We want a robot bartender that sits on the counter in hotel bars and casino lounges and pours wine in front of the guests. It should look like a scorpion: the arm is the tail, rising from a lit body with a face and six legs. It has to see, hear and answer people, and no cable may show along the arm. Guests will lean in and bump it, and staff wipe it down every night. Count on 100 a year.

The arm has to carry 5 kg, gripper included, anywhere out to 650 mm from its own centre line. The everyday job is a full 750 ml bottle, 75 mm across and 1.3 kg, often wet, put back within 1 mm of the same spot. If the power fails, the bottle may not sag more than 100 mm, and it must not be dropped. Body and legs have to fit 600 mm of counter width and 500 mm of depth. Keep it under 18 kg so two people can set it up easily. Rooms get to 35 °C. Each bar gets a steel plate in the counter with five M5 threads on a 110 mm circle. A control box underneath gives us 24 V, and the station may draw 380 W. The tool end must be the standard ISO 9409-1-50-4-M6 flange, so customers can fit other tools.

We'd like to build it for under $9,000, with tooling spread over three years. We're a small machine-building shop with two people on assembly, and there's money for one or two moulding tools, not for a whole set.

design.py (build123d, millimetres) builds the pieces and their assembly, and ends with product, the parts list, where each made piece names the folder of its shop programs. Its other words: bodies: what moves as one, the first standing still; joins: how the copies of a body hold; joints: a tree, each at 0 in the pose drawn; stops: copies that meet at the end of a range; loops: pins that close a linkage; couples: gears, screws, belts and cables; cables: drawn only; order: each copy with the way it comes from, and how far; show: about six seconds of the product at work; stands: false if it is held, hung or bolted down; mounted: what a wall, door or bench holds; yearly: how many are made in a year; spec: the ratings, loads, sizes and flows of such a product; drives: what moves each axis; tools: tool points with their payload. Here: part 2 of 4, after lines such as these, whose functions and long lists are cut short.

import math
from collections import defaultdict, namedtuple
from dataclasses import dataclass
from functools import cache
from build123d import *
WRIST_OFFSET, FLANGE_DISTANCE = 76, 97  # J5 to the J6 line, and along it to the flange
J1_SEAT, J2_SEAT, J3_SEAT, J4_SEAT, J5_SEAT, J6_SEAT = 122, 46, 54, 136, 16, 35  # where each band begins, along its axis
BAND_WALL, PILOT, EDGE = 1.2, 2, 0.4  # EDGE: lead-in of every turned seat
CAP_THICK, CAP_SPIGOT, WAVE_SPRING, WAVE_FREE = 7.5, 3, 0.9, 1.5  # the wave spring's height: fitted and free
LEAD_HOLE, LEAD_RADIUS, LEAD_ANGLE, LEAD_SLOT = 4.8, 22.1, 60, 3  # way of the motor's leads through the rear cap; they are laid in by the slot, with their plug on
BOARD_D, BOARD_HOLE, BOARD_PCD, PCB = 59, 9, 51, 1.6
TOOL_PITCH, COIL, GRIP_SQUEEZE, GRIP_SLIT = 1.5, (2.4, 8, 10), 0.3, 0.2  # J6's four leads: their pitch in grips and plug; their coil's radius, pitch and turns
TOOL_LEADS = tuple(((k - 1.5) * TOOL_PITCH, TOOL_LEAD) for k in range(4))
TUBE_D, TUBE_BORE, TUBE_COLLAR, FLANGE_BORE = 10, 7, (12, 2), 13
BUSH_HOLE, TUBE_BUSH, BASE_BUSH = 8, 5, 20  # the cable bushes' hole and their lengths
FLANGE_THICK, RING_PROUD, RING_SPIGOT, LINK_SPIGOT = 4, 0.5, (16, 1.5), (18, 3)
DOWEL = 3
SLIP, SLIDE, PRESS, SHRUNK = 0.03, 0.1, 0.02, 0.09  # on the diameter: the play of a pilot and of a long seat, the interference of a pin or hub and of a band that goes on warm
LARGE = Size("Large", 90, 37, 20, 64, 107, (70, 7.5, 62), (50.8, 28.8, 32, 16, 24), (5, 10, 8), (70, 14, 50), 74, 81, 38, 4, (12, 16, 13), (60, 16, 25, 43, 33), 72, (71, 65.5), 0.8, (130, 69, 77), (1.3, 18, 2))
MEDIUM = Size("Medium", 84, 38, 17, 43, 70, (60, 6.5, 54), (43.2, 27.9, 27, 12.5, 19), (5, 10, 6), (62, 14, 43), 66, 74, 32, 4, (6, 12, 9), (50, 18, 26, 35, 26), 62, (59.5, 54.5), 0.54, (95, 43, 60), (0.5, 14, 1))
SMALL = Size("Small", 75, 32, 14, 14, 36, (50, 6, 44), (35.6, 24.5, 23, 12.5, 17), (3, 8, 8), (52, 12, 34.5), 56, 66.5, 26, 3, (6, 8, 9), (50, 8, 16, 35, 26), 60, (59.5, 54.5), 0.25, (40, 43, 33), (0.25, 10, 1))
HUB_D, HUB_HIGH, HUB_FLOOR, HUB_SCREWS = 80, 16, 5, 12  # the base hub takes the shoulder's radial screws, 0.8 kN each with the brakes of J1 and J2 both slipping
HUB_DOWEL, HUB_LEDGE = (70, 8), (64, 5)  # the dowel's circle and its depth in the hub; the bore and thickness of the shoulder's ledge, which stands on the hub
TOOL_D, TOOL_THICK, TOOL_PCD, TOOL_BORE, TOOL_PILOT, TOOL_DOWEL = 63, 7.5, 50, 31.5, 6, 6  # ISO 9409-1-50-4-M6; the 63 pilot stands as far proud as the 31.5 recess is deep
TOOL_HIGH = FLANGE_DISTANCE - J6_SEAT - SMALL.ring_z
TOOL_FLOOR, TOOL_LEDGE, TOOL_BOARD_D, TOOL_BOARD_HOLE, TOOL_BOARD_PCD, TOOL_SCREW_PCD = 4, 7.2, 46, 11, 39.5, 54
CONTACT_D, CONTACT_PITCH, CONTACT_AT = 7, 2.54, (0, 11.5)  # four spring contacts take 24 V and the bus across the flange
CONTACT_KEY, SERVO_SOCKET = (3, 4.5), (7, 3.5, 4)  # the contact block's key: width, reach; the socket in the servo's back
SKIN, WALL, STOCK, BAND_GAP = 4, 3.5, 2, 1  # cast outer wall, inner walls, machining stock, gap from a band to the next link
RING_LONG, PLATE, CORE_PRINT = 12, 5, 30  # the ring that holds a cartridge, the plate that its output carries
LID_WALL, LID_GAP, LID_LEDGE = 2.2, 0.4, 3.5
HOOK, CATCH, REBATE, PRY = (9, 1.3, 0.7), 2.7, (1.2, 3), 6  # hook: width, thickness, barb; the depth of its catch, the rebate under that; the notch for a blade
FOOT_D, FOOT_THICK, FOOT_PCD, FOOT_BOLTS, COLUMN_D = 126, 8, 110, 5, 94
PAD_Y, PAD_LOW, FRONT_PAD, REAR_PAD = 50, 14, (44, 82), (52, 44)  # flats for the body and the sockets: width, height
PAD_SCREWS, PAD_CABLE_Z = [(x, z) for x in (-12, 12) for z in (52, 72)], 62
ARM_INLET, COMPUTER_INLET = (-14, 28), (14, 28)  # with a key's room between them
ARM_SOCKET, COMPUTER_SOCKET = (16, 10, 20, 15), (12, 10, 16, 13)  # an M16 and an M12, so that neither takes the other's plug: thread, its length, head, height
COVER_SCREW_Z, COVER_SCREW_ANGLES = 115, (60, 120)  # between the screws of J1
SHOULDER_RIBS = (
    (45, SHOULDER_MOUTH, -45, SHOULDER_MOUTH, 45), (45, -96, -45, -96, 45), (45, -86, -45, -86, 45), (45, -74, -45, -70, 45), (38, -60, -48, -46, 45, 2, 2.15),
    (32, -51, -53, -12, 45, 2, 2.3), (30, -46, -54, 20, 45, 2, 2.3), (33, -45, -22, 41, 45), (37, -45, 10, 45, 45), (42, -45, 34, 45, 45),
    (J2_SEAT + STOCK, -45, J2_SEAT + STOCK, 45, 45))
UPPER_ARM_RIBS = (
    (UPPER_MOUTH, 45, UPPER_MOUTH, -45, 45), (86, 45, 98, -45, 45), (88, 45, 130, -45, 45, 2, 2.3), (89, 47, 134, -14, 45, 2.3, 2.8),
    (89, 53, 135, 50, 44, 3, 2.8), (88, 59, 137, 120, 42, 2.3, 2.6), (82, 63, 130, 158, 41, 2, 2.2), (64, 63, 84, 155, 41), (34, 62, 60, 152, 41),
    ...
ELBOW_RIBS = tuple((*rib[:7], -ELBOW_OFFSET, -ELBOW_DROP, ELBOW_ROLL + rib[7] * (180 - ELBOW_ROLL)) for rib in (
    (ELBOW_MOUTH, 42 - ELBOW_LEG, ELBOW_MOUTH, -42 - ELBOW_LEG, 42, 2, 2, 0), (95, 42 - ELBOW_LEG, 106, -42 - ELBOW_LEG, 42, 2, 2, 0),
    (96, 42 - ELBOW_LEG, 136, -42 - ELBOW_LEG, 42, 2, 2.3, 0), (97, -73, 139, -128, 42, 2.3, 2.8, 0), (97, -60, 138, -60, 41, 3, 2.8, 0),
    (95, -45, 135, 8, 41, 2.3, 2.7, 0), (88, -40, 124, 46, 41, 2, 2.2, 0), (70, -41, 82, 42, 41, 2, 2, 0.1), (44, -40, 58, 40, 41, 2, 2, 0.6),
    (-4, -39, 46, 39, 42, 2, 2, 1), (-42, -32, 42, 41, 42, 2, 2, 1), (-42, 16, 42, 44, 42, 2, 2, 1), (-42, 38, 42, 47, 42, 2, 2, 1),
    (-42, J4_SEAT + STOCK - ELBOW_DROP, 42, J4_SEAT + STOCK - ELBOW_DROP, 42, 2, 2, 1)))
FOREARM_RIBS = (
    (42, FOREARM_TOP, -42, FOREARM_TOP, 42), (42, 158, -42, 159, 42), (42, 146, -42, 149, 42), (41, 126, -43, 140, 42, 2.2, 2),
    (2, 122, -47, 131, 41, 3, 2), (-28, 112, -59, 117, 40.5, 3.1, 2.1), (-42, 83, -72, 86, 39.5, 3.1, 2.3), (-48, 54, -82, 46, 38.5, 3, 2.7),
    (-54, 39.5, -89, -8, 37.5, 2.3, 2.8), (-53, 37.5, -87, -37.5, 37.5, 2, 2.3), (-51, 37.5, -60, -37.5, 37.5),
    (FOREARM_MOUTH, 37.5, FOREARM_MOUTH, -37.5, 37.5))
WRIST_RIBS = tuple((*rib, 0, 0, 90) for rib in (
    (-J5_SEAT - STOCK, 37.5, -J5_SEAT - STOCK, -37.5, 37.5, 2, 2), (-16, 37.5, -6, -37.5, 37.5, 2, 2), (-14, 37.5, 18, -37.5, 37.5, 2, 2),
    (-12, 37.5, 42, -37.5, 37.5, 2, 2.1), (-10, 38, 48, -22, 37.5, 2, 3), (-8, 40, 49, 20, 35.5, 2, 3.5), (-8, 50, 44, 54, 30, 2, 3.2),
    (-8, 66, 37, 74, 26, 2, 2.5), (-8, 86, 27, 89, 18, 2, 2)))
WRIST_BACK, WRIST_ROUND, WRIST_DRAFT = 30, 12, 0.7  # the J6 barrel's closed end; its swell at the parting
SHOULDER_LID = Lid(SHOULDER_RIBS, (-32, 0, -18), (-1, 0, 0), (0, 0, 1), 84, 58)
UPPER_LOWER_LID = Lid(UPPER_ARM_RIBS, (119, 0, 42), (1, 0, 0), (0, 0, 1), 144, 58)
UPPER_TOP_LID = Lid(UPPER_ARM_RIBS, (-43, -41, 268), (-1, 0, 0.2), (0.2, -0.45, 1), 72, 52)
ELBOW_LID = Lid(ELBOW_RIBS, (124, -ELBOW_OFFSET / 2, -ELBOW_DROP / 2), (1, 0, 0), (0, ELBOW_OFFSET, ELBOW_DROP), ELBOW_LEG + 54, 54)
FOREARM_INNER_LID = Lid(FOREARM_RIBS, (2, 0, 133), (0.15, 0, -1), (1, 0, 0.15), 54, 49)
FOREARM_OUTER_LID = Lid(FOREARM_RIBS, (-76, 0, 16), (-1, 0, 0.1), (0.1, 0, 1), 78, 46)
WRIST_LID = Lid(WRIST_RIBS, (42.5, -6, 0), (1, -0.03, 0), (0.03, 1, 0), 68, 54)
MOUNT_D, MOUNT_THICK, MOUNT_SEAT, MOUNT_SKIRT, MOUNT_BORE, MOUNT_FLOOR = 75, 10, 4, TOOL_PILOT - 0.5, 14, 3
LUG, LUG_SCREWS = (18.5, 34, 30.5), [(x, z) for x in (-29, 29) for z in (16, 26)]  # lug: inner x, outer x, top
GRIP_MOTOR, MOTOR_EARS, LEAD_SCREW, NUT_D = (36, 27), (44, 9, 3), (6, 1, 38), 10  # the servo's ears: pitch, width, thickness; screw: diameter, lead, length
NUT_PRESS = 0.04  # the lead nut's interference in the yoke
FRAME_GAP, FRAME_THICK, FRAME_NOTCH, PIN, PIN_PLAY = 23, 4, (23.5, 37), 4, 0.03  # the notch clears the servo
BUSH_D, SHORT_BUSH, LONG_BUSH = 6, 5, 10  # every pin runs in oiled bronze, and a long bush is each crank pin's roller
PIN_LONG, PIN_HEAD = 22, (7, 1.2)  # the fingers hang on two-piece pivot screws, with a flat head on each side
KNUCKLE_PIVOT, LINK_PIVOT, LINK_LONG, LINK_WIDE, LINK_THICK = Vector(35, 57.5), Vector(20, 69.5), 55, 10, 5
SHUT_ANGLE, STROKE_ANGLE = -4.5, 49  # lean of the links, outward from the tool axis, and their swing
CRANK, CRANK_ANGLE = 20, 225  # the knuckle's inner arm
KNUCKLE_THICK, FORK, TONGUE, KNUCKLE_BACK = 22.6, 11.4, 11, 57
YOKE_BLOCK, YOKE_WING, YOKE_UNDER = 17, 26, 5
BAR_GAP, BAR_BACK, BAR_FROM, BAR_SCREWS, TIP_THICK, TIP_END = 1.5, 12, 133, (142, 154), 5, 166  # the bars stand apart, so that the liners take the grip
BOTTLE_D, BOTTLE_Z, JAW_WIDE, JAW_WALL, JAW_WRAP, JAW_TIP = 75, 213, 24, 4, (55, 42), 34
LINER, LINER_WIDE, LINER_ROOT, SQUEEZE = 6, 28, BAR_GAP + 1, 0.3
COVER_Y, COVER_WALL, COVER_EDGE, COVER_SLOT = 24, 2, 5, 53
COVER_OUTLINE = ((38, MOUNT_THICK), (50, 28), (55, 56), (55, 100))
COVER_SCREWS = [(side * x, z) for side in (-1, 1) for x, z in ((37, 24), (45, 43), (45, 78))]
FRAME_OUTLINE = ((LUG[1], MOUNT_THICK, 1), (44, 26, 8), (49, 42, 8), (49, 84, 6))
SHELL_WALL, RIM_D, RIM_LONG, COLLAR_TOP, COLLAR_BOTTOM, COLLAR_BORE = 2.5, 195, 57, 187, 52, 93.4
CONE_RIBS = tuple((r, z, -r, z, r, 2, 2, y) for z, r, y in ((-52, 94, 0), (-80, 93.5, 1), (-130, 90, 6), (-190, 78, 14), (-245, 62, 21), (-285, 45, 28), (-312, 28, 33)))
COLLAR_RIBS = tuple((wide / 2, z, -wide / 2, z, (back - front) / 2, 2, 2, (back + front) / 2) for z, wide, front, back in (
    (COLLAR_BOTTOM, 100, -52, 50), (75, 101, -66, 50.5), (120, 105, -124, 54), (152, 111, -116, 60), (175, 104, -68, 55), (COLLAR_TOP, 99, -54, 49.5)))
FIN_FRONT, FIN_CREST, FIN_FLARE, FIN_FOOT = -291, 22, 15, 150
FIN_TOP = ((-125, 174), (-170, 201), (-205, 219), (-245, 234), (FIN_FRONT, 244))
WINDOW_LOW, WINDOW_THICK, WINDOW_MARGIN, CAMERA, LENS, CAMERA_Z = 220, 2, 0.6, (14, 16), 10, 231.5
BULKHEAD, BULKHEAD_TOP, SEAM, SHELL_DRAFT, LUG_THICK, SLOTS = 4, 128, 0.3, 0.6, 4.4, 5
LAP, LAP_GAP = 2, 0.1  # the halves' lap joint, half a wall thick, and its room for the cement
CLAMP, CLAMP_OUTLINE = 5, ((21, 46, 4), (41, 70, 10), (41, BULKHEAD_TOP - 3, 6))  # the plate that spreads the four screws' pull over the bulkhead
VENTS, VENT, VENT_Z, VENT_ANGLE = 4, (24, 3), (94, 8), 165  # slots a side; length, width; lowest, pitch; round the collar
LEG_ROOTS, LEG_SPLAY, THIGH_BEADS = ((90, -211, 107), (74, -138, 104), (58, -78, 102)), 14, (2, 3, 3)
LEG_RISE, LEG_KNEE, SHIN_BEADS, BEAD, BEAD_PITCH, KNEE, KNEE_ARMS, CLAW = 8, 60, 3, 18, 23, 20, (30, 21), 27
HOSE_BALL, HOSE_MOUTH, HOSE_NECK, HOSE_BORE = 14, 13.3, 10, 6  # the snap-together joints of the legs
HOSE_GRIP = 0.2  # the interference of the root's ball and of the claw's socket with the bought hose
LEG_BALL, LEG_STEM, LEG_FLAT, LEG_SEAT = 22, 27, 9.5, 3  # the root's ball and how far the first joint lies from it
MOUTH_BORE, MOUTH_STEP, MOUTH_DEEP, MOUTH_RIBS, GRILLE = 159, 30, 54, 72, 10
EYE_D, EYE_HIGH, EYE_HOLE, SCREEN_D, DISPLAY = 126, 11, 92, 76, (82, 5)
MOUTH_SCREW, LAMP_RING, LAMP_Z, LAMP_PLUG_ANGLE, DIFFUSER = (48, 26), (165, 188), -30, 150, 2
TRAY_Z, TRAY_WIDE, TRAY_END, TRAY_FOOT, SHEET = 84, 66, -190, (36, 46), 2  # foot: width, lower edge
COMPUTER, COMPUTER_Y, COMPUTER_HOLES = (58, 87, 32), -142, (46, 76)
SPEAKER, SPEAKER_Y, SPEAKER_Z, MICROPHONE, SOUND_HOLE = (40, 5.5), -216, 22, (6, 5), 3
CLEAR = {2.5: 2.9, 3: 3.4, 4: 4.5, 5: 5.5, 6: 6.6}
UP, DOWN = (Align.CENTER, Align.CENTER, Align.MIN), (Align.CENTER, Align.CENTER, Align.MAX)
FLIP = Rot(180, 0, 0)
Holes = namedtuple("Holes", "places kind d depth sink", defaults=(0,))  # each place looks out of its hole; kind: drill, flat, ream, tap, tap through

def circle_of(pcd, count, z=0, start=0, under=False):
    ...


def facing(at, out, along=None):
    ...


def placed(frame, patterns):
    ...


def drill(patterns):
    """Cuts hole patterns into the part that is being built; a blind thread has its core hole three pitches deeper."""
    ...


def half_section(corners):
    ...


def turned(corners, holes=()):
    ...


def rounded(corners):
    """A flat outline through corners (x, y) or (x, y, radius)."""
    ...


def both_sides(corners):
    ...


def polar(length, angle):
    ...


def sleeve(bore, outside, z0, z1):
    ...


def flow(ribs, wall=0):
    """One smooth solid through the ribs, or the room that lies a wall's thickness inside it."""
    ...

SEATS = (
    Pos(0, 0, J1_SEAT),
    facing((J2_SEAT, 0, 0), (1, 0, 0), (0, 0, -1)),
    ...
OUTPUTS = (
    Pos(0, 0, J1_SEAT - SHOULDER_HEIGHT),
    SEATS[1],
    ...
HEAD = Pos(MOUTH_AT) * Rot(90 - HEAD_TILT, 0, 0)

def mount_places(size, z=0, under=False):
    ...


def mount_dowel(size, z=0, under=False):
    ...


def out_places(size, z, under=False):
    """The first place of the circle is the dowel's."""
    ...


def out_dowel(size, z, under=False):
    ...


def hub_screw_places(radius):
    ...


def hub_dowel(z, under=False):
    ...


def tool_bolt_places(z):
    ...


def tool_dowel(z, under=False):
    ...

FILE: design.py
@cache
def make_cable_bush():
    """It is slit, and springs over the leads."""
    with BuildPart() as bush:
        revolve(half_section([(4, -CAP_THICK), (LEAD_HOLE - SLIDE, -CAP_THICK), (LEAD_HOLE - SLIDE, 0), (LEAD_HOLE + 0.8, 0), (LEAD_HOLE + 0.8, 0.7), (4, 0.7)]), Axis.Z)
        Box(LEAD_HOLE, 0.5, 3 * CAP_THICK, align=(Align.MAX, Align.CENTER, Align.CENTER), mode=Mode.SUBTRACT)
    return bush.part


@cache
def make_flanged_bush(long):
    """It keeps the cables off the edge of a tube or hole."""
    bore, shank = TUBE_BORE, BUSH_HOLE - SLIDE
    return turned([(bore, -long), (shank, -long, 0.3), (shank, 0), (TUBE_D - 0.2, 0), (TUBE_D - 0.2, 1.1), (bore, 1.1, 0.5)])


def slit_grip(corners, leads):
    """One slit runs through all its holes, from the rim to the last. It is opened and laid round the threaded leads, then pushed into its seat, which squeezes it shut."""
    with BuildPart() as grip:
        revolve(half_section(corners), Axis.Z)
        for y, d in leads:
            with Locations((0, y)):
                Hole((d - 0.1) / 2)
        with Locations((0, leads[0][0])):
            Box(GRIP_SLIT, BOARD_HOLE, 3 * TUBE_BUSH, align=(Align.CENTER, Align.MIN, Align.CENTER), mode=Mode.SUBTRACT)
    return grip.part


@cache
def make_lead_grip(leads):
    """It holds the leads in a drive board's bore, so that their twist and pull don't reach the terminals. z = 0 is the board's underside, where its lip catches."""
    shank, lip, flange = BOARD_HOLE + GRIP_SQUEEZE, BOARD_HOLE + 1, BOARD_HOLE + 1.4
    return slit_grip([(0, -0.4), (lip, -0.4, 0.3), (lip, 0), (shank, 0), (shank, PCB), (flange, PCB), (flange, PCB + 0.4), (0, PCB + 0.4)], leads)


@cache
def make_tube_grip():
    """It turns with J6's tube and the tool board, and holds the other end of the coiled leads. z = 0 is the tube's top."""
    shank = BUSH_HOLE + GRIP_SQUEEZE
    return slit_grip([(0, -TUBE_BUSH), (shank, -TUBE_BUSH, 0.3), (shank, 0), (TUBE_D - 0.2, 0), (TUBE_D - 0.2, 1.1), (0, 1.1)], TOOL_LEADS)


CONTACT_HIGH = TOOL_HIGH - TOOL_PILOT - TOOL_LEDGE - PCB


@cache
def make_contact_target():
    """Four gold pads, flush with the floor of the flange's recess. z = 0 lies on the tool board."""
    return turned([(0, 0), (CONTACT_D, 0), (CONTACT_D, CONTACT_HIGH, 0.3), (0, CONTACT_HIGH)])


@cache
def make_contact_pins():
    """z = 0 is the tool's face. A shoulder takes the push of the four sprung pins, which are drawn pushed in, and a key lets it into the mount one way only."""
    with BuildPart() as block:
        revolve(half_section([(0, 1 - TOOL_PILOT), (CONTACT_D + 1, 1 - TOOL_PILOT, 0.3), (CONTACT_D + 1, 0), (CONTACT_D, 0), (CONTACT_D, MOUNT_FLOOR), (0, MOUNT_FLOOR)]), Axis.Z)
        Box(CONTACT_KEY[0] - SLIDE, CONTACT_KEY[1], MOUNT_FLOOR, align=(Align.CENTER, Align.MAX, Align.MIN))
        with Locations((0, 0, -TOOL_PILOT)), GridLocations(CONTACT_PITCH, CONTACT_PITCH, 2, 2):
            Cylinder(0.5, 1, align=UP)
    return block.part


# ---------------------------------------------------------------- fasteners
def socket_screw(corners, top, key):
    with BuildPart() as screw:
        revolve(half_section(corners), Axis.Z)
        with BuildSketch(Plane.XY.offset(top)):
            RegularPolygon(key / 2, 6, major_radius=False)
        extrude(amount=-0.6 * key, mode=Mode.SUBTRACT)
    return screw.part


@cache
def make_cap_screw(d, long):
    head, key = {2.5: (4.5, 2), 3: (5.5, 2.5), 4: (7, 3), 5: (8.5, 4), 6: (10, 5)}[d]
    return socket_screw([(0, -long), (d, -long, d / 10), (d, 0), (head, 0), (head, d, d / 10), (0, d)], d, key)


@cache
def make_countersunk_screw(d, long):
    return socket_screw([(0, -long), (d, -long, d / 10), (d, -0.62 * d), (2.24 * d, 0), (0, 0)], 0, {3: 2, 4: 2.5}[d])


@cache
def make_dowel(d, long):
    return turned([(0, 0), (d, 0, d / 10), (d, long, d / 10), (0, long)])


@cache
def make_insert(d, long):
    return sleeve(d, d + 1, -long, 0)


@cache
def make_pivot_bush(long):
    return turned([(PIN + PIN_PLAY, -long / 2), (BUSH_D, -long / 2, 0.3), (BUSH_D, long / 2, 0.3), (PIN + PIN_PLAY, long / 2)])


@cache
def make_pivot_post():
    """z = 0 lies under its head; the pivot screw tightens on its end."""
    head, high = PIN_HEAD
    return socket_screw([(0, 8 - PIN_LONG), (3, 8 - PIN_LONG), (3, -PIN_LONG), (PIN, -PIN_LONG, 0.2), (PIN, 0), (head, 0), (head, high, 0.4), (0, high)], high, 2)


@cache
def make_pivot_screw():
    head, high = PIN_HEAD
    return socket_screw([(0, -6), (3, -6, 0.3), (3, 0), (head, 0), (head, high, 0.4), (0, high)], high, 2)


@cache
def make_socket(thread, long, head, high):
    """A round panel socket; z = 0 is the panel."""
    return turned([(0, -long), (thread, -long, 0.5), (thread, 0), (head, 0), (head, high / 3), (head - 1.5, high / 3), (head - 1.5, high, 0.5), (thread - 3, high), (thread - 3, high - 2), (0, high - 2)])


# ================================================================ links: hollow aluminium castings
def rod(frame, d, z0, z1):
    return frame * Solid.make_cylinder(d / 2, z1 - z0, Plane((0, 0, z0)))


def lid_frame(lid):
    return facing(lid.at, lid.out, lid.along)


def lid_prism(lid, grow, z0, z1):
    with BuildPart(mode=Mode.PRIVATE) as prism:
        with BuildSketch(Plane(lid_frame(lid)).offset(z0)):
            SlotOverall(lid.long + 2 * grow, lid.wide + 2 * grow)
        extrude(amount=z1 - z0)
    return prism.part


def lid_way(lid):
    """The lid's recess and the window under it, as they are cored."""
    return lid_prism(lid, -STOCK, STOCK, CORE_PRINT + 15) + lid_prism(lid, -LID_LEDGE - STOCK, -WALL - 1, STOCK + 1)


def lid_cut(lid):
    """... and as they are milled, with the rebate in which the barbs catch."""
    return lid_prism(lid, 0, 0, CORE_PRINT + 15) + lid_prism(lid, -LID_LEDGE, -CATCH - 1, 1) + lid_prism(lid, REBATE[0] - LID_LEDGE, -CATCH - REBATE[1], -CATCH)


def ring_way(seat, size):
    """The cored bore of the ring that holds a cartridge."""
    bore = size.case - 2 * STOCK
    return seat * turned([(0, -RING_LONG - 3), (bore + 4, -RING_LONG - 3), (bore, -RING_LONG + 1), (bore, CORE_PRINT), (0, CORE_PRINT)])


def ring_fill(seat, size):
    return seat * turned([(0, -RING_LONG), (size.case, -RING_LONG), (size.barrel - 2, -RING_LONG - 5), (size.barrel - 2, STOCK + 1), (0, STOCK + 1)])


def ring_cut(seat, size):
    """What the mill takes from that ring: its face, its lead-in and its bore."""
    return seat * turned([(0, -RING_LONG - 4), (size.case, -RING_LONG - 4), (size.case, -EDGE), (size.case + 2 * EDGE, 0), (size.barrel + 1, 0), (size.barrel + 1, STOCK + 1), (0, STOCK + 1)])


def ring_holes(seat, size):
    return placed(seat, [Holes(mount_places(size), "tap", 3, 7.5), Holes(mount_dowel(size), "ream", DOWEL - PRESS, 5)])


def nose_way(output, size):
    """The cored recess in which a cartridge's nose turns, with the pad that its flange carries."""
    room, floor, pad = size.barrel - 2 * WALL - 3, size.out_z + 1.5, size.out_z - STOCK
    return output * turned([(0, size.band - CORE_PRINT), (room, size.band - CORE_PRINT), (room, floor, 2), (size.out_d + 4, floor), (size.out_d + 1, pad), (0, pad)])


def nose_fill(output, size):
    return rod(output, size.barrel - 2, size.band - 1, size.out_z + PLATE + 1)


def nose_cut(output, size):
    bore, pad = LINK_SPIGOT[0], size.out_z
    return output * turned([(0, pad - 3), (size.out_d + 8, pad - 3), (size.out_d + 8, pad), (bore + 2 * EDGE, pad), (bore, pad + EDGE), (bore, pad + PLATE + 2), (0, pad + PLATE + 2)])


def nose_holes(output, size):
    return placed(output, [Holes(out_places(size, size.out_z, True), "drill", CLEAR[size.out_screw], PLATE + 1), Holes(out_dowel(size, size.out_z, True), "ream", DOWEL + SLIP, PLATE + 1)])


def nose_spots(output, size):
    return placed(output, [Holes(out_places(size, size.out_z + PLATE + 2), "flat", 2 * size.out_screw, 2)])


Casting = namedtuple("Casting", "ribs rings noses lids")  # rings and noses: (frame, size) of the cartridges that it holds and that carry it
SHOULDER = Casting(SHOULDER_RIBS, ((SEATS[1], LARGE),), (), (SHOULDER_LID,))
UPPER_ARM = Casting(UPPER_ARM_RIBS, ((SEATS[2], MEDIUM),), ((OUTPUTS[1], LARGE),), (UPPER_LOWER_LID, UPPER_TOP_LID))
ELBOW = Casting(ELBOW_RIBS, ((SEATS[3], MEDIUM),), ((OUTPUTS[2], MEDIUM),), (ELBOW_LID,))
FOREARM = Casting(FOREARM_RIBS, (), ((OUTPUTS[3], MEDIUM), (OUTPUTS[4], SMALL)), (FOREARM_INNER_LID, FOREARM_OUTER_LID))
WRIST = Casting(WRIST_RIBS, ((SEATS[4], SMALL), (SEATS[5], SMALL)), (), (WRIST_LID,))


def hollow(link, also=(), fills=()):
    """The room in a link, open at its rings and lids."""
    with BuildPart() as room:
        add(flow(link.ribs, SKIN))
        for solid in also:
            add(solid)
        for fill in (*fills, *(ring_fill(*ring) for ring in link.rings), *(nose_fill(*nose) for nose in link.noses), *(lid_prism(lid, WALL, -WALL, CORE_PRINT) for lid in link.lids)):
            add(fill, mode=Mode.SUBTRACT)
        for way in (*(ring_way(*ring) for ring in link.rings), *map(lid_way, link.lids)):
            add(way)
    return room.part


def machined(link, skin, room, cuts=(), holes=()):
    with BuildPart() as part:
        add(skin)
        for cut in (room, *(nose_way(*nose) for nose in link.noses), *(ring_cut(*ring) for ring in link.rings), *(nose_cut(*nose) for nose in link.noses), *map(lid_cut, link.lids), *cuts):
            add(cut, mode=Mode.SUBTRACT)
        drill([*holes, *(h for ring in link.rings for h in ring_holes(*ring)), *(h for nose in link.noses for h in nose_holes(*nose) + nose_spots(*nose))])
    return part.part


HUB = OUTPUTS[0] * Pos(0, 0, LARGE.ring_z)  # the base hub, seen from the shoulder
HUB_MOUTH = LARGE.band + BAND_GAP - LARGE.ring_z
SUNK = 0.4  # a countersunk head lies this far under a round face


def hub_way():
    bore, top = HUB_LEDGE[0], HUB_HIGH + HUB_LEDGE[1] + 2.5
    return HUB * turned([(0, HUB_MOUTH - CORE_PRINT), (HUB_D - 2 * STOCK, HUB_MOUTH - CORE_PRINT), (HUB_D - 2 * STOCK, HUB_HIGH - STOCK, 1), (bore, HUB_HIGH - STOCK), (bore, top), (0, top)])


def shoulder_room():
    return hollow(SHOULDER, fills=[rod(HUB, LARGE.barrel - 2, HUB_MOUTH - 1, HUB_HIGH + HUB_LEDGE[1])]) + hub_way()


def shoulder_holes():
    return placed(HUB, [Holes(hub_dowel(HUB_HIGH, True), "ream", DOWEL + SLIP, HUB_LEDGE[1]), Holes(hub_screw_places(LARGE.barrel / 2 + 0.1), "drill", CLEAR[4], 6, 2.24 * 4 + 2 * (SUNK + 0.1))])


@cache
def make_shoulder():
    bore = HUB * turned([(0, HUB_MOUTH - 1), (HUB_D + 2 * EDGE + 2, HUB_MOUTH - 1), (HUB_D, HUB_MOUTH + EDGE), (HUB_D, HUB_HIGH), (0, HUB_HIGH)])
    return machined(SHOULDER, flow(SHOULDER_RIBS), shoulder_room(), [bore], shoulder_holes())


@cache
def make_upper_arm():
    return machined(UPPER_ARM, flow(UPPER_ARM_RIBS), hollow(UPPER_ARM))


@cache
def make_elbow():
    return machined(ELBOW, flow(ELBOW_RIBS), hollow(ELBOW))


@cache
def make_forearm():
    return machined(FOREARM, flow(FOREARM_RIBS), hollow(FOREARM))


def wrist_barrel(wall=0):
    radius, mouth, back = SMALL.barrel / 2 - wall, -J6_SEAT - STOCK, WRIST_BACK - wall
    with BuildPart(mode=Mode.PRIVATE) as barrel:
        with BuildSketch(Plane.XZ) as section:
            Polygon((0, mouth), (radius, mouth), (radius + WRIST_DRAFT, 0), (radius, back), (0, back), align=None)
            fillet(section.vertices().group_by(Axis.Y)[-1].sort_by(Axis.X)[-1], WRIST_ROUND - wall)
        revolve(axis=Axis.Z)
    return Pos(0, -WRIST_OFFSET, 0) * Rot(0, 0, -90) * barrel.part


def wrist_skin():
    return flow(WRIST_RIBS) + wrist_barrel()


def wrist_room():
    return hollow(WRIST, also=[wrist_barrel(SKIN)])


def board_room():
    """J5's board and its screws lie close to the wrist's wall, so their room is milled: diameter and depth."""
    return [(SMALL.case - SLIDE, SMALL.board_z - PCB - 0.7), (BOARD_PCD + 6, SMALL.board_z - PCB - 3.2)]


@cache
def make_wrist():
    return machined(WRIST, wrist_skin(), wrist_room(), [rod(SEATS[4], d, z, SMALL.board_z + 10) for d, z in board_room()])


@cache
def make_lid(lid):
    """Cut from its link's skin. The rim stands on the ledge and a skirt centres it; barbs catch in the rebate, and their ramps let go when a blade lifts the notch.
    Each barb holds some 40 N, and a lid weighs 0.3 N."""
    wide, thick, barb = HOOK
    edge, spread = lid.wide / 2 - LID_LEDGE - 0.2, (lid.long - lid.wide - wide) / 2
    with BuildPart(mode=Mode.PRIVATE) as hook:
        with BuildSketch(Plane.YZ):
            Polygon((edge - thick, -CATCH - 1.9), (edge - 0.1, -CATCH - 1.9), (edge + 0.2 + barb, -CATCH - 0.85), (edge + 0.2 + barb, -CATCH - 0.65), (edge, -CATCH),
                    (edge - 0.1, 4 - CATCH), (edge - thick + 0.1, 4 - CATCH), (edge - 2.2 * thick, 0.5 - CATCH), (edge - 2.2 * thick, -CATCH - 0.7), align=None)
        extrude(amount=wide / 2, both=True)
    with BuildPart() as cover:
        add(flow(lid.ribs))
        add(lid_prism(lid, -LID_GAP, 0, CORE_PRINT), mode=Mode.INTERSECT)
        add(flow(lid.ribs, LID_WALL) & lid_prism(lid, -LID_GAP - 2, -1, CORE_PRINT), mode=Mode.SUBTRACT)
        skirt = lid_prism(lid, -LID_LEDGE - 0.2, 0.5 - CATCH, CORE_PRINT) - lid_prism(lid, -LID_LEDGE - 0.2 - thick, -CATCH, CORE_PRINT)
        add(skirt & flow(lid.ribs, LID_WALL / 2))
        add([lid_frame(lid) * Rot(0, 0, turn) * Pos(x, 0, 0) * hook.part for turn in (0, 180) for x in ((-spread, spread) if spread > wide else (0,))])
        with Locations(lid_frame(lid) * Pos(LID_GAP - lid.long / 2, 0, 0)):
            Box(2, PRY, 2 * CORE_PRINT, mode=Mode.SUBTRACT)
    return cover.part


def column_radius(z):
    return (COLUMN_D + (LARGE.barrel - COLUMN_D) * (z - FOOT_THICK) / (J1_SEAT - FOOT_THICK)) / 2


def base_pad(side, wide, high, stock):
    lean = (high - FOOT_THICK) * math.tan(math.radians(1.5))
    with BuildPart(mode=Mode.PRIVATE) as pad:
        for z, less in ((FOOT_THICK - 1, 0), (high, lean)):
            with BuildSketch(Plane.XY.offset(z)):
                with Locations((0, side * PAD_Y / 2)):
                    RectangleRounded(wide - 2 * less, PAD_Y + 2 * (stock + lean - less), 3)
        loft()
    return pad.part


def base_skin():
    """As cast, with stock under and round the foot, on the seat and on both pads."""
    top = J1_SEAT + STOCK
    with BuildPart() as base:
        revolve(half_section([(0, -STOCK), (FOOT_D + 2 * STOCK, -STOCK), (FOOT_D + 2 * STOCK - 0.6, FOOT_THICK), (COLUMN_D, FOOT_THICK, 2), (2 * column_radius(top), top), (0, top)]), Axis.Z)
        add(base_pad(-1, *FRONT_PAD, 1.5))
        add(base_pad(1, *REAR_PAD, 1.5))
    return base.part


def base_room():
    bore, ring = LARGE.case - 2 * STOCK, J1_SEAT - RING_LONG
    return turned([(0, -CORE_PRINT), (COLUMN_D - 9, -CORE_PRINT), (COLUMN_D - 9, FOOT_THICK), (2 * column_radius(ring) - 9, ring - 6), (bore, ring + 1), (bore, J1_SEAT + CORE_PRINT), (0, J1_SEAT + CORE_PRINT)])


def foot_holes():
    return [Holes(circle_of(FOOT_PCD, FOOT_BOLTS, FOOT_THICK, -90 + 180 / FOOT_BOLTS), "drill", CLEAR[5], FOOT_THICK)]


def pad_places(spots, y):
    return [facing((x, y, z), (0, y, 0)) for x, z in spots]


def front_pad_holes():
    return [Holes(pad_places(PAD_SCREWS, -PAD_Y), "tap through", 4, 13), Holes(pad_places([(0, PAD_CABLE_Z)], -PAD_Y), "drill", BUSH_HOLE, 13)]


def rear_pad_holes():
    return [Holes(pad_places([at], PAD_Y), "tap through", socket[0], 16) for at, socket in ((ARM_INLET, ARM_SOCKET), (COMPUTER_INLET, COMPUTER_SOCKET))]


def cover_screw_places(radius):
    return [Rot(0, 0, turn) * facing((radius, 0, COVER_SCREW_Z), (1, 0, 0)) for turn in COVER_SCREW_ANGLES]


def base_cover_holes():
    return [Holes(cover_screw_places(column_radius(COVER_SCREW_Z) + 0.1), "tap through", 3, 10)]


@cache
def make_base():
    with BuildPart() as base:
        add(base_skin())
        add([base_room(), ring_cut(SEATS[0], LARGE)], mode=Mode.SUBTRACT)
        Cylinder(FOOT_D / 2, 2 * J1_SEAT, align=UP, mode=Mode.INTERSECT)
        with Locations((0, -PAD_Y - 4, PAD_LOW), (0, PAD_Y + 4, FOOT_THICK)):  # the rear pad is faced right down to the foot, where a bolt's head lies
            Box(REAR_PAD[0] + 4, 8, FRONT_PAD[1], align=UP, mode=Mode.SUBTRACT)
        drill(ring_holes(SEATS[0], LARGE) + foot_holes() + front_pad_holes() + rear_pad_holes() + base_cover_holes())
    return base.part


# ================================================================ gripper: two parallelogram fingers, worked by a yoke on a lead screw
# Its flat pieces are drawn in the plane of the fingers: x across, y along the tool, z through the thickness.
ACROSS = Rot(90, 0, 0)
KNUCKLE_TOP, LINK_TOP = (pivot + polar(LINK_LONG, 90 - SHUT_ANGLE) for pivot in (KNUCKLE_PIVOT, LINK_PIVOT))
CRANK_SHUT, CRANK_OPEN = (KNUCKLE_PIVOT + polar(CRANK, CRANK_ANGLE - swing) for swing in (0, STROKE_ANGLE))
EMPTY_ANGLE = math.degrees(math.asin(math.sin(math.radians(SHUT_ANGLE)) - BAR_GAP / LINK_LONG))  # without a bottle the links lean on until the bars meet
CRANK_EMPTY = KNUCKLE_PIVOT + polar(CRANK, CRANK_ANGLE + SHUT_ANGLE - EMPTY_ANGLE)
YOKE_EMPTY, YOKE_STROKE = round(CRANK_EMPTY.Y - CRANK_SHUT.Y, 2), round(CRANK_OPEN.Y - CRANK_SHUT.Y, 1)
YOKE_LOW, YOKE_TOP = CRANK_SHUT.Y - YOKE_UNDER, LINK_PIVOT.Y - PIN / 2 - YOKE_STROKE  # opening, its top meets the links' pins
MOTOR_TOP, YOKE_THICK = LUG[2] + MOTOR_EARS[2], FRAME_GAP - 0.2


def pin_holes(spots, z, d, depth):
    return Holes([Pos(spot.X, spot.Y, z) for spot in spots], "ream", d, depth)


def grip_motor_places(z):
    return circle_of(MOTOR_EARS[0], 2, z)


def mount_bolt_places(z):
    """The two of the flange's four that a key reaches beside the frames."""
    return tool_bolt_places(z)[1::2]

def mount_holes():
    return [Holes(mount_bolt_places(MOUNT_THICK), "drill", CLEAR[6], MOUNT_THICK), Holes(mount_bolt_places(MOUNT_THICK), "flat", 11, MOUNT_THICK - MOUNT_SEAT),
            Holes(grip_motor_places(LUG[2]), "tap", 3, 6.5),
            Holes([Pos(CONTACT_AT) * FLIP], "drill", CONTACT_D + 0.05, MOUNT_FLOOR), Holes(tool_dowel(0, True), "ream", TOOL_DOWEL + SLIP, 6.5),
            Holes([ACROSS * Pos(x, z, FRAME_GAP / 2) for x, z in LUG_SCREWS], "tap through", 3, FRAME_GAP)]


def mount_section(top):
    """Its skirt fits the pilot of ISO 9409-1-50-4-M6, and the servo sinks into its front."""
    pocket = GRIP_MOTOR[0] + 0.6
    return [(MOUNT_BORE, 0), (TOOL_D + SLIP, 0), (TOOL_D + SLIP, -MOUNT_SKIRT, EDGE), (MOUNT_D, -MOUNT_SKIRT, EDGE), (MOUNT_D, top), (pocket, top), (pocket, MOUNT_FLOOR), (MOUNT_BORE, MOUNT_FLOOR)]


def lug_outline(side):
    inner, outer, _ = LUG
    return rounded([(side * x, y * FRAME_GAP / 2, 1) for x, y in ((inner, -1), (outer, -1), (outer, 1), (inner, 1))])


@cache
def make_gripper_mount():
    with BuildPart() as mount:
        revolve(half_section(mount_section(MOUNT_THICK)), Axis.Z)
        for side in (-1, 1):
            extrude(Pos(0, 0, MOUNT_THICK) * lug_outline(side), amount=LUG[2] - MOUNT_THICK, dir=(0, 0, 1))
        with Locations(CONTACT_AT):  # the keyway of the contact block opens into the bore
            Box(CONTACT_KEY[0], CONTACT_AT[1], MOUNT_FLOOR, align=(Align.CENTER, Align.MAX, Align.MIN), mode=Mode.SUBTRACT)
        drill(mount_holes())
    return mount.part


@cache
def make_grip_motor():
    """It hangs between the lugs by the ears of its front plate. Its keyed socket looks into the mount's bore."""
    (d, long), (pitch, wide, thick) = GRIP_MOTOR, MOTOR_EARS
    with BuildPart() as motor:
        with BuildSketch(Plane.XY.offset(MOTOR_TOP)):
            SlotCenterToCenter(pitch, wide)
        extrude(amount=-thick)
        with Locations((0, 0, MOTOR_TOP)):
            Cylinder(d / 2, long, align=DOWN)
        with Locations((0, 0, MOTOR_TOP - long)):
            Box(*SERVO_SOCKET, align=UP, mode=Mode.SUBTRACT)
        drill([Holes(grip_motor_places(MOTOR_TOP), "drill", CLEAR[3], thick), Holes([Pos(0, 0, MOTOR_TOP)], "drill", LEAD_SCREW[0] + 0.1, 16)])
    return motor.part


@cache
def make_lead_screw():
    d, _, long = LEAD_SCREW
    return turned([(0, MOTOR_TOP - 15.9), (d, MOTOR_TOP - 15.9), (d, MOTOR_TOP + long, 0.5), (0, MOTOR_TOP + long)])


@cache
def make_lead_nut():
    """Its flange takes the pull of the grip, and its press fit the push that opens the jaws."""
    bore = LEAD_SCREW[0] + 0.1
    return turned([(bore, YOKE_TOP - 12), (NUT_D + NUT_PRESS, YOKE_TOP - 12, EDGE), (NUT_D + NUT_PRESS, YOKE_TOP), (NUT_D + 4, YOKE_TOP), (NUT_D + 4, YOKE_TOP + 2), (bore, YOKE_TOP + 2)])


def yoke_slot(side):
    """The slot in which a crank pin's roller runs."""
    inner, outer = KNUCKLE_PIVOT.X - CRANK, CRANK_EMPTY.X
    with BuildSketch(mode=Mode.PRIVATE) as slot:
        with Locations((side * (inner + outer) / 2, CRANK_SHUT.Y)):
            SlotCenterToCenter(outer - inner + 0.6, BUSH_D + SLIDE)
    return slot.sketch


def yoke_outline():
    return rounded(both_sides([(YOKE_WING, YOKE_LOW, 3), (YOKE_WING, YOKE_TOP, 2)]))


def yoke_holes():
    return [Holes([facing((0, YOKE_TOP, 0), (0, 1, 0))], "ream", NUT_D, YOKE_TOP - YOKE_LOW)]


@cache
def make_yoke():
    with BuildPart() as yoke:
        extrude(yoke_outline(), amount=TONGUE / 2, both=True)
        with Locations((0, (YOKE_LOW + YOKE_TOP) / 2)):
            Box(YOKE_BLOCK, YOKE_TOP - YOKE_LOW, YOKE_THICK)
        for side in (-1, 1):
            extrude(yoke_slot(side), amount=TONGUE, both=True, mode=Mode.SUBTRACT)
        drill(yoke_holes())
    return yoke.part


def knuckle_outline():
    (x, y, _), (px, py, _), (tx, ty, _) = CRANK_SHUT, KNUCKLE_PIVOT, KNUCKLE_TOP
    return rounded([(x - 7, y, 4.8), (x, y - 7, 4.8), (px + 7, py, 10), (KNUCKLE_BACK, 80, 10), (KNUCKLE_BACK, ty + 2, 3), (tx - 6.5, ty + 6.5, 6), (px - 6, py + 1, 4.5)])


def knuckle_holes():
    top = KNUCKLE_THICK / 2
    return [pin_holes([KNUCKLE_PIVOT], top, BUSH_D - PRESS, KNUCKLE_THICK), pin_holes([CRANK_SHUT, KNUCKLE_TOP], top, PIN - PRESS, KNUCKLE_THICK),
            *(Holes([Pos(KNUCKLE_TOP) * side * Pos(0, 0, top)], "flat", PIN_HEAD[0] + 0.5, top - PIN_LONG / 2) for side in (Location(), FLIP))]


def fork(way):
    """The floor of the fork for the yoke (-1) or for the finger (1)."""
    floor, end = (KNUCKLE_PIVOT.Y + 7, KNUCKLE_BACK) if way < 0 else (KNUCKLE_TOP.Y - 9, KNUCKLE_TOP.X + 11)
    with BuildSketch(Plane((end / 2 + 4, floor, 0), x_dir=(1, 0, 0), z_dir=(0, way, 0)), mode=Mode.PRIVATE) as slot:
        RectangleRounded(end - 8, FORK, 4.5)
    return slot.sketch


@cache
def make_knuckle():
    with BuildPart() as knuckle:
        extrude(knuckle_outline(), amount=KNUCKLE_THICK / 2, both=True)
        for way in (-1, 1):
            extrude(fork(way), amount=30, mode=Mode.SUBTRACT)
        drill(knuckle_holes())
    return knuckle.part


def link_outline():
    with BuildSketch(mode=Mode.PRIVATE) as outline:
        SlotCenterPoint((LINK_LONG / 2, 0), (0, 0), LINK_WIDE)
    return outline.sketch


def link_holes():
    return [pin_holes([Vector()], LINK_THICK, BUSH_D - PRESS, LINK_THICK), pin_holes([Vector(LINK_LONG, 0)], LINK_THICK, PIN - PRESS, LINK_THICK)]


@cache
def make_finger_link():
    with BuildPart() as link:
        extrude(link_outline(), amount=LINK_THICK)
        drill(link_holes())
    return link.part


TIP_BACK, TONGUE_END = BAR_BACK + TIP_THICK, BAR_FROM - 2


def finger_outline():
    (ax, ay, _), (bx, by, _) = KNUCKLE_TOP, LINK_TOP
    return rounded([(ax - 0.5, ay - 7.5, 5), (ax + 8, ay + 1, 5), (TIP_BACK + 5, BAR_FROM - 4, 10), (TIP_BACK, BAR_FROM + 4, 10), (TIP_BACK, TIP_END, 1), (BAR_BACK, TIP_END - 6),
                    (BAR_BACK, by + 6, 4.5), (bx - 6.5, by - 2.5, 4)])


def bar_screw_places(x):
    return [facing((x, y, 0), (1, 0, 0)) for y in BAR_SCREWS]


def finger_holes():
    return [pin_holes([KNUCKLE_TOP, LINK_TOP], TONGUE / 2, BUSH_D - PRESS, TONGUE), Holes(bar_screw_places(TIP_BACK), "drill", CLEAR[3], TIP_THICK, 2.24 * 3 + 0.4)]


@cache
def make_finger():
    with BuildPart() as finger:
        extrude(finger_outline(), amount=JAW_WIDE / 2, both=True)
        with Locations(*[(KNUCKLE_TOP.X, TONGUE_END - 20, side * (TONGUE / 2 + 5)) for side in (-1, 1)]):
            Box(50, 40, 10, mode=Mode.SUBTRACT)
        drill(finger_holes())
    return finger.part


LINER_RADIUS = BOTTLE_D / 2 - SQUEEZE


def jaw_face(radius, root_x):
    """Five points on a face of a jaw: a straight from root_x, the arc round the bottle, a straight to the tip."""
    root, tip = JAW_WRAP
    low, crown, high = (Vector(0, BOTTLE_Z) + polar(radius, angle) for angle in (-root, 0, tip))
    return low + polar((low.X - root_x) / math.sin(math.radians(root)), -90 - root), low, crown, high, high + polar(JAW_TIP, 90 + tip)


def jaw_outline():
    a, b = jaw_face(LINER_RADIUS + LINER, BAR_GAP), jaw_face(LINER_RADIUS + LINER + JAW_WALL, BAR_BACK)
    with BuildSketch(mode=Mode.PRIVATE) as outline:
        with BuildLine():
            Polyline(a[1], a[0], (BAR_GAP, BAR_FROM), (BAR_BACK, BAR_FROM), b[0], b[1])
            ThreePointArc(*b[1:4])
            Polyline(b[3], b[4], a[4], a[3])
            ThreePointArc(*a[1:4])
        make_face()
        fillet(outline.vertices().sort_by_distance(b[0])[0], 6.5)
    return outline.sketch


def jaw_holes():
    return [Holes(bar_screw_places(BAR_BACK), "tap through", 3, BAR_BACK - BAR_GAP)]


@cache
def make_jaw():
    with BuildPart() as jaw:
        extrude(jaw_outline(), amount=JAW_WIDE / 2, both=True)
        drill(jaw_holes())
    return jaw.part


def liner_faces():
    return jaw_face(LINER_RADIUS, LINER_ROOT), jaw_face(LINER_RADIUS + LINER, LINER_ROOT + LINER * math.cos(math.radians(JAW_WRAP[0])))


@cache
def make_jaw_liner():
    a, b = liner_faces()
    with BuildPart() as liner:
        with BuildSketch():
            with BuildLine():
                Polyline(a[1], a[0], b[0], b[1])
                ThreePointArc(*b[1:4])
                Polyline(b[3], b[4], a[4], a[3])
                ThreePointArc(*a[1:4])
            make_face()
        extrude(amount=LINER_WIDE / 2, both=True)
    return liner.part


def frame_outline():
    return rounded(both_sides([(*FRAME_NOTCH, 2), (FRAME_NOTCH[0], MOUNT_THICK, 1), *FRAME_OUTLINE]))


def frame_holes():
    pivots = [Vector(side * pivot.X, pivot.Y) for side in (-1, 1) for pivot in (KNUCKLE_PIVOT, LINK_PIVOT)]
    return [pin_holes(pivots, FRAME_THICK, PIN - PRESS, FRAME_THICK), Holes([Pos(x, y, FRAME_THICK) for x, y in LUG_SCREWS], "drill", CLEAR[3], FRAME_THICK),
            Holes([Pos(x, y, FRAME_THICK) for x, y in COVER_SCREWS], "tap through", 3, FRAME_THICK)]


@cache
def make_gripper_frame():
    with BuildPart() as frame:
        extrude(frame_outline(), amount=FRAME_THICK)
        drill(frame_holes())
    return frame.part


def cover_form(wall):
    (x, y), *middle, (tx, ty) = COVER_OUTLINE
    with BuildPart(mode=Mode.PRIVATE) as form:
        with BuildSketch():
            add(rounded(both_sides([(x - 8, y - 12), *((*corner, 30) for corner in middle), (tx, ty, 12)])))
            offset(amount=-wall)
        extrude(amount=COVER_Y - wall)
        fillet([edge for edge in form.edges().group_by(Axis.Z)[-1] if edge.center().Y > y - 11 + wall], COVER_EDGE - wall)
    return form.part


@cache
def make_gripper_cover():
    seat = FRAME_GAP / 2 + FRAME_THICK
    with BuildPart() as cover:
        add(cover_form(0))
        add(cover_form(COVER_WALL), mode=Mode.SUBTRACT)
        with Locations(*[(x, y, seat) for x, y in COVER_SCREWS]):
            Cylinder(4, COVER_Y - 1 - seat, align=UP)
        split(bisect_by=Plane((0, MOUNT_THICK + 0.2, 0), z_dir=(0, 1, 0)))
        split(bisect_by=Plane.XY.offset(0.1))
        with Locations((0, COVER_SLOT, 0)):  # where the knuckles swing out
            Box(150, 80, FRAME_GAP + 0.6, align=(Align.CENTER, Align.MIN, Align.CENTER), mode=Mode.SUBTRACT)
        drill([Holes([Pos(x, y, COVER_Y) for x, y in COVER_SCREWS], "drill", CLEAR[3], COVER_Y - seat, 2.24 * 3 + 0.4)])
    return cover.part


def glassware(*runs):
    """Revolved from runs of (radius, z); those of more than two points are smooth."""
    with BuildPart() as ware:
        with BuildSketch(Plane.XZ):
            with BuildLine():
                for run in runs:
                    (Spline if len(run) > 2 else Line)(*run)
                for run, following in zip(runs, (*runs[1:], runs[0])):
                    if run[-1] != following[0]:
                        Line(run[-1], following[0])
            make_face()
        revolve(axis=Axis.Z)
    return ware.part


@cache
def make_bottle():
    """z = 0 is where the jaws hold it."""
    r = BOTTLE_D / 2
    return glassware([(0, -57), (r - 6, -70)], [(r - 6, -70), (r - 1.5, -68), (r, -63)], [(r, 113), (r - 2.5, 127), (r - 11, 139), (18, 148), (15, 160)], [(14, 216), (15.5, 217)],
                     [(15.5, 232), (14, 234)], [(9.5, 234), (11, 158)], [(11, 158), (15, 145), (r - 12, 135), (r - 3, 113)], [(r - 3, -61), (0, -50)])


@cache
def make_wine_glass():
    return glassware([(0, 0), (36, 0)], [(36, 2), (12, 5.5), (3.5, 18)], [(3.5, 78), (18, 86), (35, 101), (40, 122), (37, 152), (32, 178)],
                     [(30.5, 178), (35.5, 152), (38.5, 122), (33.5, 102), (17, 88), (0, 84)])


# ================================================================ body
RIM_BORE, CLAMP_BACK = RIM_D - 2 * SHELL_WALL, -PAD_Y - BULKHEAD
LEGS = [Pos(side * x, y, z) * Rot(0, 0, 90 - side * (90 + LEG_SPLAY)) * Rot(0, -LEG_RISE, 0) for side in (-1, 1) for x, y, z in LEG_ROOTS]  # x runs out along the thigh


def fin_section(top, low, wall=0):
    crest = FIN_CREST / 2 - wall
    foot = crest + (top - wall - low) * math.tan(math.radians(FIN_FLARE))
    return rounded([(foot, low), (crest, top - wall - 0.3, 4.5 - wall), (0, top - wall), (-crest, top - wall - 0.3, 4.5 - wall), (-foot, low)])


def fin(wall=0):
    (tail, tail_top), *middle, (_, front_top) = FIN_TOP
    stations = ((tail - wall, tail_top), *middle, (FIN_FRONT + wall, front_top - wall / 5))
    with BuildPart(mode=Mode.PRIVATE) as part:
        loft([(Plane.XZ.offset(-y) * fin_section(top, FIN_FOOT - 2 * wall, wall)).face() for y, top in stations])
    return part.part


def window_outline(margin=WINDOW_MARGIN):
    return fin_section(FIN_TOP[-1][1], WINDOW_LOW + margin, margin)


def window_pane():
    with BuildSketch(mode=Mode.PRIVATE) as pane:
        add(window_outline())
        with Locations((0, CAMERA_Z)):
            Circle(LENS / 2 + 0.15, mode=Mode.SUBTRACT)
    return pane.sketch


def column_way():
    """The room that the base and the shoulder take in the collar."""
    return turned([(0, PAD_LOW), (COLUMN_D + 1.5, PAD_LOW), (COLLAR_BORE, J1_SEAT + 10), (COLLAR_BORE, COLLAR_TOP + 5), (0, COLLAR_TOP + 5)])


def collar(wall=0):
    """Its top falls outward like a roof, and its lower edge rises."""
    top, low, near, far = COLLAR_TOP - wall - 0.2, COLLAR_BOTTOM - wall + 0.2, COLLAR_BORE - 4, 3 * COLLAR_BORE
    return flow(COLLAR_RIBS, wall) & turned([(0, low), (near, low), (far, low + 12), (far, top - 12), (near, top), (0, top)])


def leg_cup(leg, wall=0, seat=0):
    """The hollow in the shell's right side that takes a leg's ball, or the bulge behind it."""
    r = LEG_BALL / 2 + 0.2 + wall
    with BuildPart(mode=Mode.PRIVATE) as cup:
        with BuildSketch(Plane(leg.position)):
            with BuildLine():
                RadiusArc((-r, 0), (-0.5, math.sqrt(r * r - 0.25)), r)
                Polyline((-0.5, math.sqrt(r * r - 0.25)), (25, r + 1.1), (25, 0), (-r, 0))
            make_face()
        revolve(axis=Axis(leg.position, (1, 0, 0)))
        split(bisect_by=Plane(leg * Pos(-LEG_FLAT - seat, 0, 0) * Rot(0, 90, 0)))
    return cup.part


def leg_screw_place(leg):
    return leg * facing((-LEG_FLAT - LEG_SEAT, 0, 0), (-1, 0, 0))


def mouth_screw_places(z, sides=(-1, 1)):
    return [Pos(i * MOUTH_SCREW[0], j * MOUTH_SCREW[1], z) for i in sides for j in (-1, 1)]


def standing_rib(wide, thick, x):
    """It rises from the shell's side to x, and tapers as the mould needs."""
    with BuildPart(mode=Mode.PRIVATE) as rib:
        with BuildSketch(Plane.YZ.offset(x)):
            RectangleRounded(wide, thick, 0.8)
        extrude(amount=RIM_D / 2 - x, taper=-SHELL_DRAFT)
    return rib.part


@cache
def shell_skin():
    with BuildPart() as skin:
        add(HEAD * turned([(0, 0), (RIM_D, 0, 0.8), (RIM_D, 2 - RIM_LONG), (RIM_D - 16, -RIM_LONG - 4), (0, -RIM_LONG - 4)]))
        for solid in (HEAD * flow(CONE_RIBS), collar(), fin()):
            add(solid)
        for leg in LEGS[3:]:
            add(leg_cup(leg), mode=Mode.SUBTRACT)
        split(bisect_by=Plane.XZ.offset(SEAM / 2))
        split(bisect_by=Plane.YZ)
    return skin.part


@cache
def shell_room():
    """The room in the shell's right half, run out through every opening."""
    floor, tip, draft = -MOUTH_DEEP - SHELL_WALL, BULKHEAD - 0.6, (CLAMP_OUTLINE[-1][0] + 1) * math.tan(math.radians(SHELL_DRAFT))
    with BuildPart() as room:
        for solid in (HEAD * flow(CONE_RIBS, SHELL_WALL), collar(SHELL_WALL), fin(SHELL_WALL)):
            add(solid)
        add(HEAD * turned([(0, 1), (RIM_D + 2, 1), (RIM_BORE, -1), (RIM_BORE, 4 - RIM_LONG), (RIM_BORE - 12, -RIM_LONG - 1), (0, -RIM_LONG - 1)]))
        add(Pos(0, CLAMP_BACK + draft + tip / 2, BULKHEAD_TOP / 2) * standing_rib(tip, BULKHEAD_TOP, -1), mode=Mode.SUBTRACT)  # the bulkhead, clamped to the base
        for leg in LEGS[3:]:
            add(leg_cup(leg, SHELL_WALL, LEG_SEAT), mode=Mode.SUBTRACT)
        for place in mouth_screw_places(floor - LUG_THICK / 2, [1]):  # two lugs carry the mouth liner
            add(HEAD * Pos(0, place.position.Y, place.position.Z) * standing_rib(11, LUG_THICK - 0.4, MOUTH_SCREW[0] - 6), mode=Mode.SUBTRACT)
        add(column_way())
        with BuildSketch(Plane.XY.offset(PAD_LOW + 2)):  # the base's pad
            Polygon((-1, 0), (-1, -PAD_Y - 0.25), (FRONT_PAD[0] / 2 + 0.5, -PAD_Y), (FRONT_PAD[0] / 2 + 0.5, 0), align=None)
        extrude(amount=FRONT_PAD[1] - PAD_LOW - 1)
        add(rod(pad_places([(0, PAD_CABLE_Z)], -PAD_Y)[0], BUSH_HOLE + 3, -1, BULKHEAD + 1))
        extrude(Plane.XZ.offset(1 - FIN_FRONT) * window_outline(SHELL_WALL + 0.6), amount=SHELL_WALL + 2, dir=(0, 1, 0))
        with BuildSketch(Plane.XY.offset(10)):  # sound passes through the belly
            with Locations((0, SPEAKER_Y)), GridLocations(0, 6.5, 1, SLOTS):
                Ellipse(SPEAKER[0] / 2 - 4, 1.8)
        extrude(amount=SPEAKER_Z)
        with BuildSketch(Plane.XY.offset(10)):  # and air for the computer
            with Locations((0, COMPUTER_Y)), GridLocations(0, 8, 1, SLOTS):
                Ellipse(COMPUTER[0] / 2 - 4, 1.8)
        extrude(amount=TRAY_Z / 2)
        split(bisect_by=Plane.YZ)
    return room.part


def shell_holes():
    return [Holes(pad_places([spot for spot in PAD_SCREWS if spot[0] > 0], CLAMP_BACK), "drill", CLEAR[4], BULKHEAD), Holes([leg_screw_place(leg) for leg in LEGS[3:]], "drill", CLEAR[4], LEG_SEAT),
            *placed(HEAD, [Holes(mouth_screw_places(-MOUTH_DEEP - SHELL_WALL, [1]), "drill", 4, LUG_THICK)])]


@cache
def shell_half():
    """Both halves are moulded: their tools cost less in three years than prints of 100 machine hours a body.
    The cemented seam, and the sinks over bulkhead and lugs, are filled and sanded before the paint."""
    with BuildPart() as half:
        add(shell_skin())
        add(shell_room(), mode=Mode.SUBTRACT)
        drill(shell_holes())
    return half.part


def shell_lap(solid, wall, long):
    """What lies of a solid's face on the seam more than a wall's thickness under the skin, drawn out along x."""
    rim = HEAD * turned([(0, 1), (RIM_D - 2 * wall, 1), (RIM_D - 2 * wall, 3 - RIM_LONG), (RIM_D - 15, -RIM_LONG - 2.5), (0, -RIM_LONG - 2.5)])
    with BuildPart(mode=Mode.PRIVATE) as lap:
        inside = Sketch() + [section(inner, Plane.YZ, mode=Mode.PRIVATE) for inner in (rim, HEAD * flow(CONE_RIBS, wall), collar(wall), fin(wall))]
        seam = Sketch() + [face for face in solid.faces().filter_by(Plane.YZ) if abs(face.center().X) < LAP_GAP]
        extrude(inside & seam, amount=long, dir=(1, 0, 0))
    return lap.part


def shell_tongue():
    return shell_lap(shell_half(), (SHELL_WALL + LAP_GAP) / 2, -LAP)


def shell_rebate():
    """As it would lie in the right half."""
    return shell_lap(shell_skin(), (SHELL_WALL - LAP_GAP) / 2, LAP + LAP_GAP)


@cache
def make_right_shell():
    with BuildPart() as shell:
        add([shell_half(), shell_tongue()])
    return shell.part


@cache
def make_left_shell():
    with BuildPart() as shell:
        add(shell_half())
        add(shell_rebate(), mode=Mode.SUBTRACT)
        mirror(about=Plane.YZ, mode=Mode.REPLACE)
    return shell.part


def rear_screw_places():
    return cover_screw_places(column_radius(COVER_SCREW_Z) + 2.5)


@cache
def make_rear_cover():
    with BuildPart() as room:
        add(collar(SHELL_WALL))
        for place in rear_screw_places():
            add(rod(place, 10, -4, 20), mode=Mode.SUBTRACT)
    with BuildPart() as cover:
        add(collar())
        add(room.part, mode=Mode.SUBTRACT)
        add(turned([(0, 0), (2 * column_radius(0), 0), (2 * column_radius(J1_SEAT), J1_SEAT), (COLLAR_BORE, J1_SEAT), (COLLAR_BORE, COLLAR_TOP + 5), (0, COLLAR_TOP + 5)]), mode=Mode.SUBTRACT)
        split(bisect_by=Plane.XZ.offset(-SEAM / 2), keep=Keep.BOTTOM)
        for side, angle in ((1, VENT_ANGLE), (-1, 180 - VENT_ANGLE)):
            with BuildSketch(Plane(Rot(0, 0, angle) * facing((COLUMN_D / 2 - 8, 0, VENT_Z[0]), (1, 0, 0), (0, 1, 0)))):
                with Locations(*[(0, k * VENT_Z[1]) for k in range(VENTS)]):
                    SlotOverall(*VENT, rotation=-side * 45)
            extrude(amount=30, mode=Mode.SUBTRACT)
        drill([Holes(rear_screw_places(), "drill", CLEAR[3], 4), Holes([place * Pos(0, 0, 15) for place in rear_screw_places()], "flat", 6.5, 15)])
    return cover.part


# The legs are jointed hose: each socket springs over the ball before it, holds its pose by friction, and gives way to a knock.
def hose_ball(z, d=HOSE_BALL):
    """The ball at z, on a neck that swells toward the piece's origin."""
    with BuildPart(mode=Mode.PRIVATE) as ball:
        Cone(BEAD / 2 - 2, HOSE_NECK / 2, z - 4.5, align=UP)
        with Locations((0, 0, z)):
            Sphere(d / 2)
    return ball.part


HOSE_RIM = -math.sqrt(HOSE_BALL ** 2 - HOSE_MOUTH ** 2) / 2


def hose_socket(outside, d=HOSE_BALL):
    """Hollows a piece's end for the ball before it, which lies at the origin."""
    with BuildPart(mode=Mode.PRIVATE) as piece:
        add(outside)
        Sphere(d / 2, mode=Mode.SUBTRACT)
        with Locations((0, 0, HOSE_RIM)):
            Cone(HOSE_MOUTH / 2 + 0.8, HOSE_MOUTH / 2, 8, align=DOWN, mode=Mode.SUBTRACT)
    return piece.part


def bead():
    with BuildPart(mode=Mode.PRIVATE) as part:
        Sphere(BEAD / 2)
        split(bisect_by=Plane.XY.offset(HOSE_RIM - 0.5))
    return part.part


@cache
def make_leg_segment():
    with BuildPart() as segment:
        add(hose_socket(bead() + hose_ball(BEAD_PITCH)))
        Cylinder(HOSE_BORE / 2, 3 * BEAD_PITCH, mode=Mode.SUBTRACT)
    return segment.part


KNEE_CORNER = Pos(0, 0, KNEE_ARMS[0]) * Rot(0, LEG_KNEE, 0)


@cache
def make_leg_elbow():
    with BuildPart() as elbow:
        add(hose_socket(bead() + Solid.make_cone(BEAD / 2 - 2, HOSE_NECK / 2, KNEE_ARMS[0])))
        with Locations(KNEE_CORNER):
            Sphere(KNEE / 2)
        add(KNEE_CORNER * hose_ball(KNEE_ARMS[1]))
    return elbow.part


@cache
def make_leg_root():
    with BuildPart() as root:
        Sphere(LEG_BALL / 2)
        split(bisect_by=Plane.XY.offset(-LEG_FLAT))
        add(hose_ball(LEG_STEM, HOSE_BALL + HOSE_GRIP))
        drill([Holes([Pos(0, 0, -LEG_FLAT) * FLIP], "drill", 5, LEG_FLAT + 1)])
    return root.part


@cache
def make_claw():
    top = HOSE_RIM - 3
    with BuildPart() as horn:
        with BuildSketch(Plane.XZ):
            with BuildLine():
                Spline((BEAD / 2 - 0.7, top), (BEAD / 2 + 0.5, 2), (7, CLAW - 12), (1.5, CLAW - 0.8))
                RadiusArc((1.5, CLAW - 0.8), (0, CLAW), -1.8)  # blunt
                Polyline((0, CLAW), (0, top), (BEAD / 2 - 0.7, top))
            make_face()
        revolve(axis=Axis.Z)
    return hose_socket(horn.part, HOSE_BALL - HOSE_GRIP)


GRILLE_BACK, LAMP_PCD = -1 - GRILLE, sum(LAMP_RING) / 2
MICROPHONE_AT = Pos(0, EYE_D / 2 + 3, -MOUTH_DEEP - SHELL_WALL) * FLIP  # it listens through the liner's floor, above the eye


def lamp_places(z, under=False):
    return circle_of(LAMP_PCD, 3, z, 90, under)
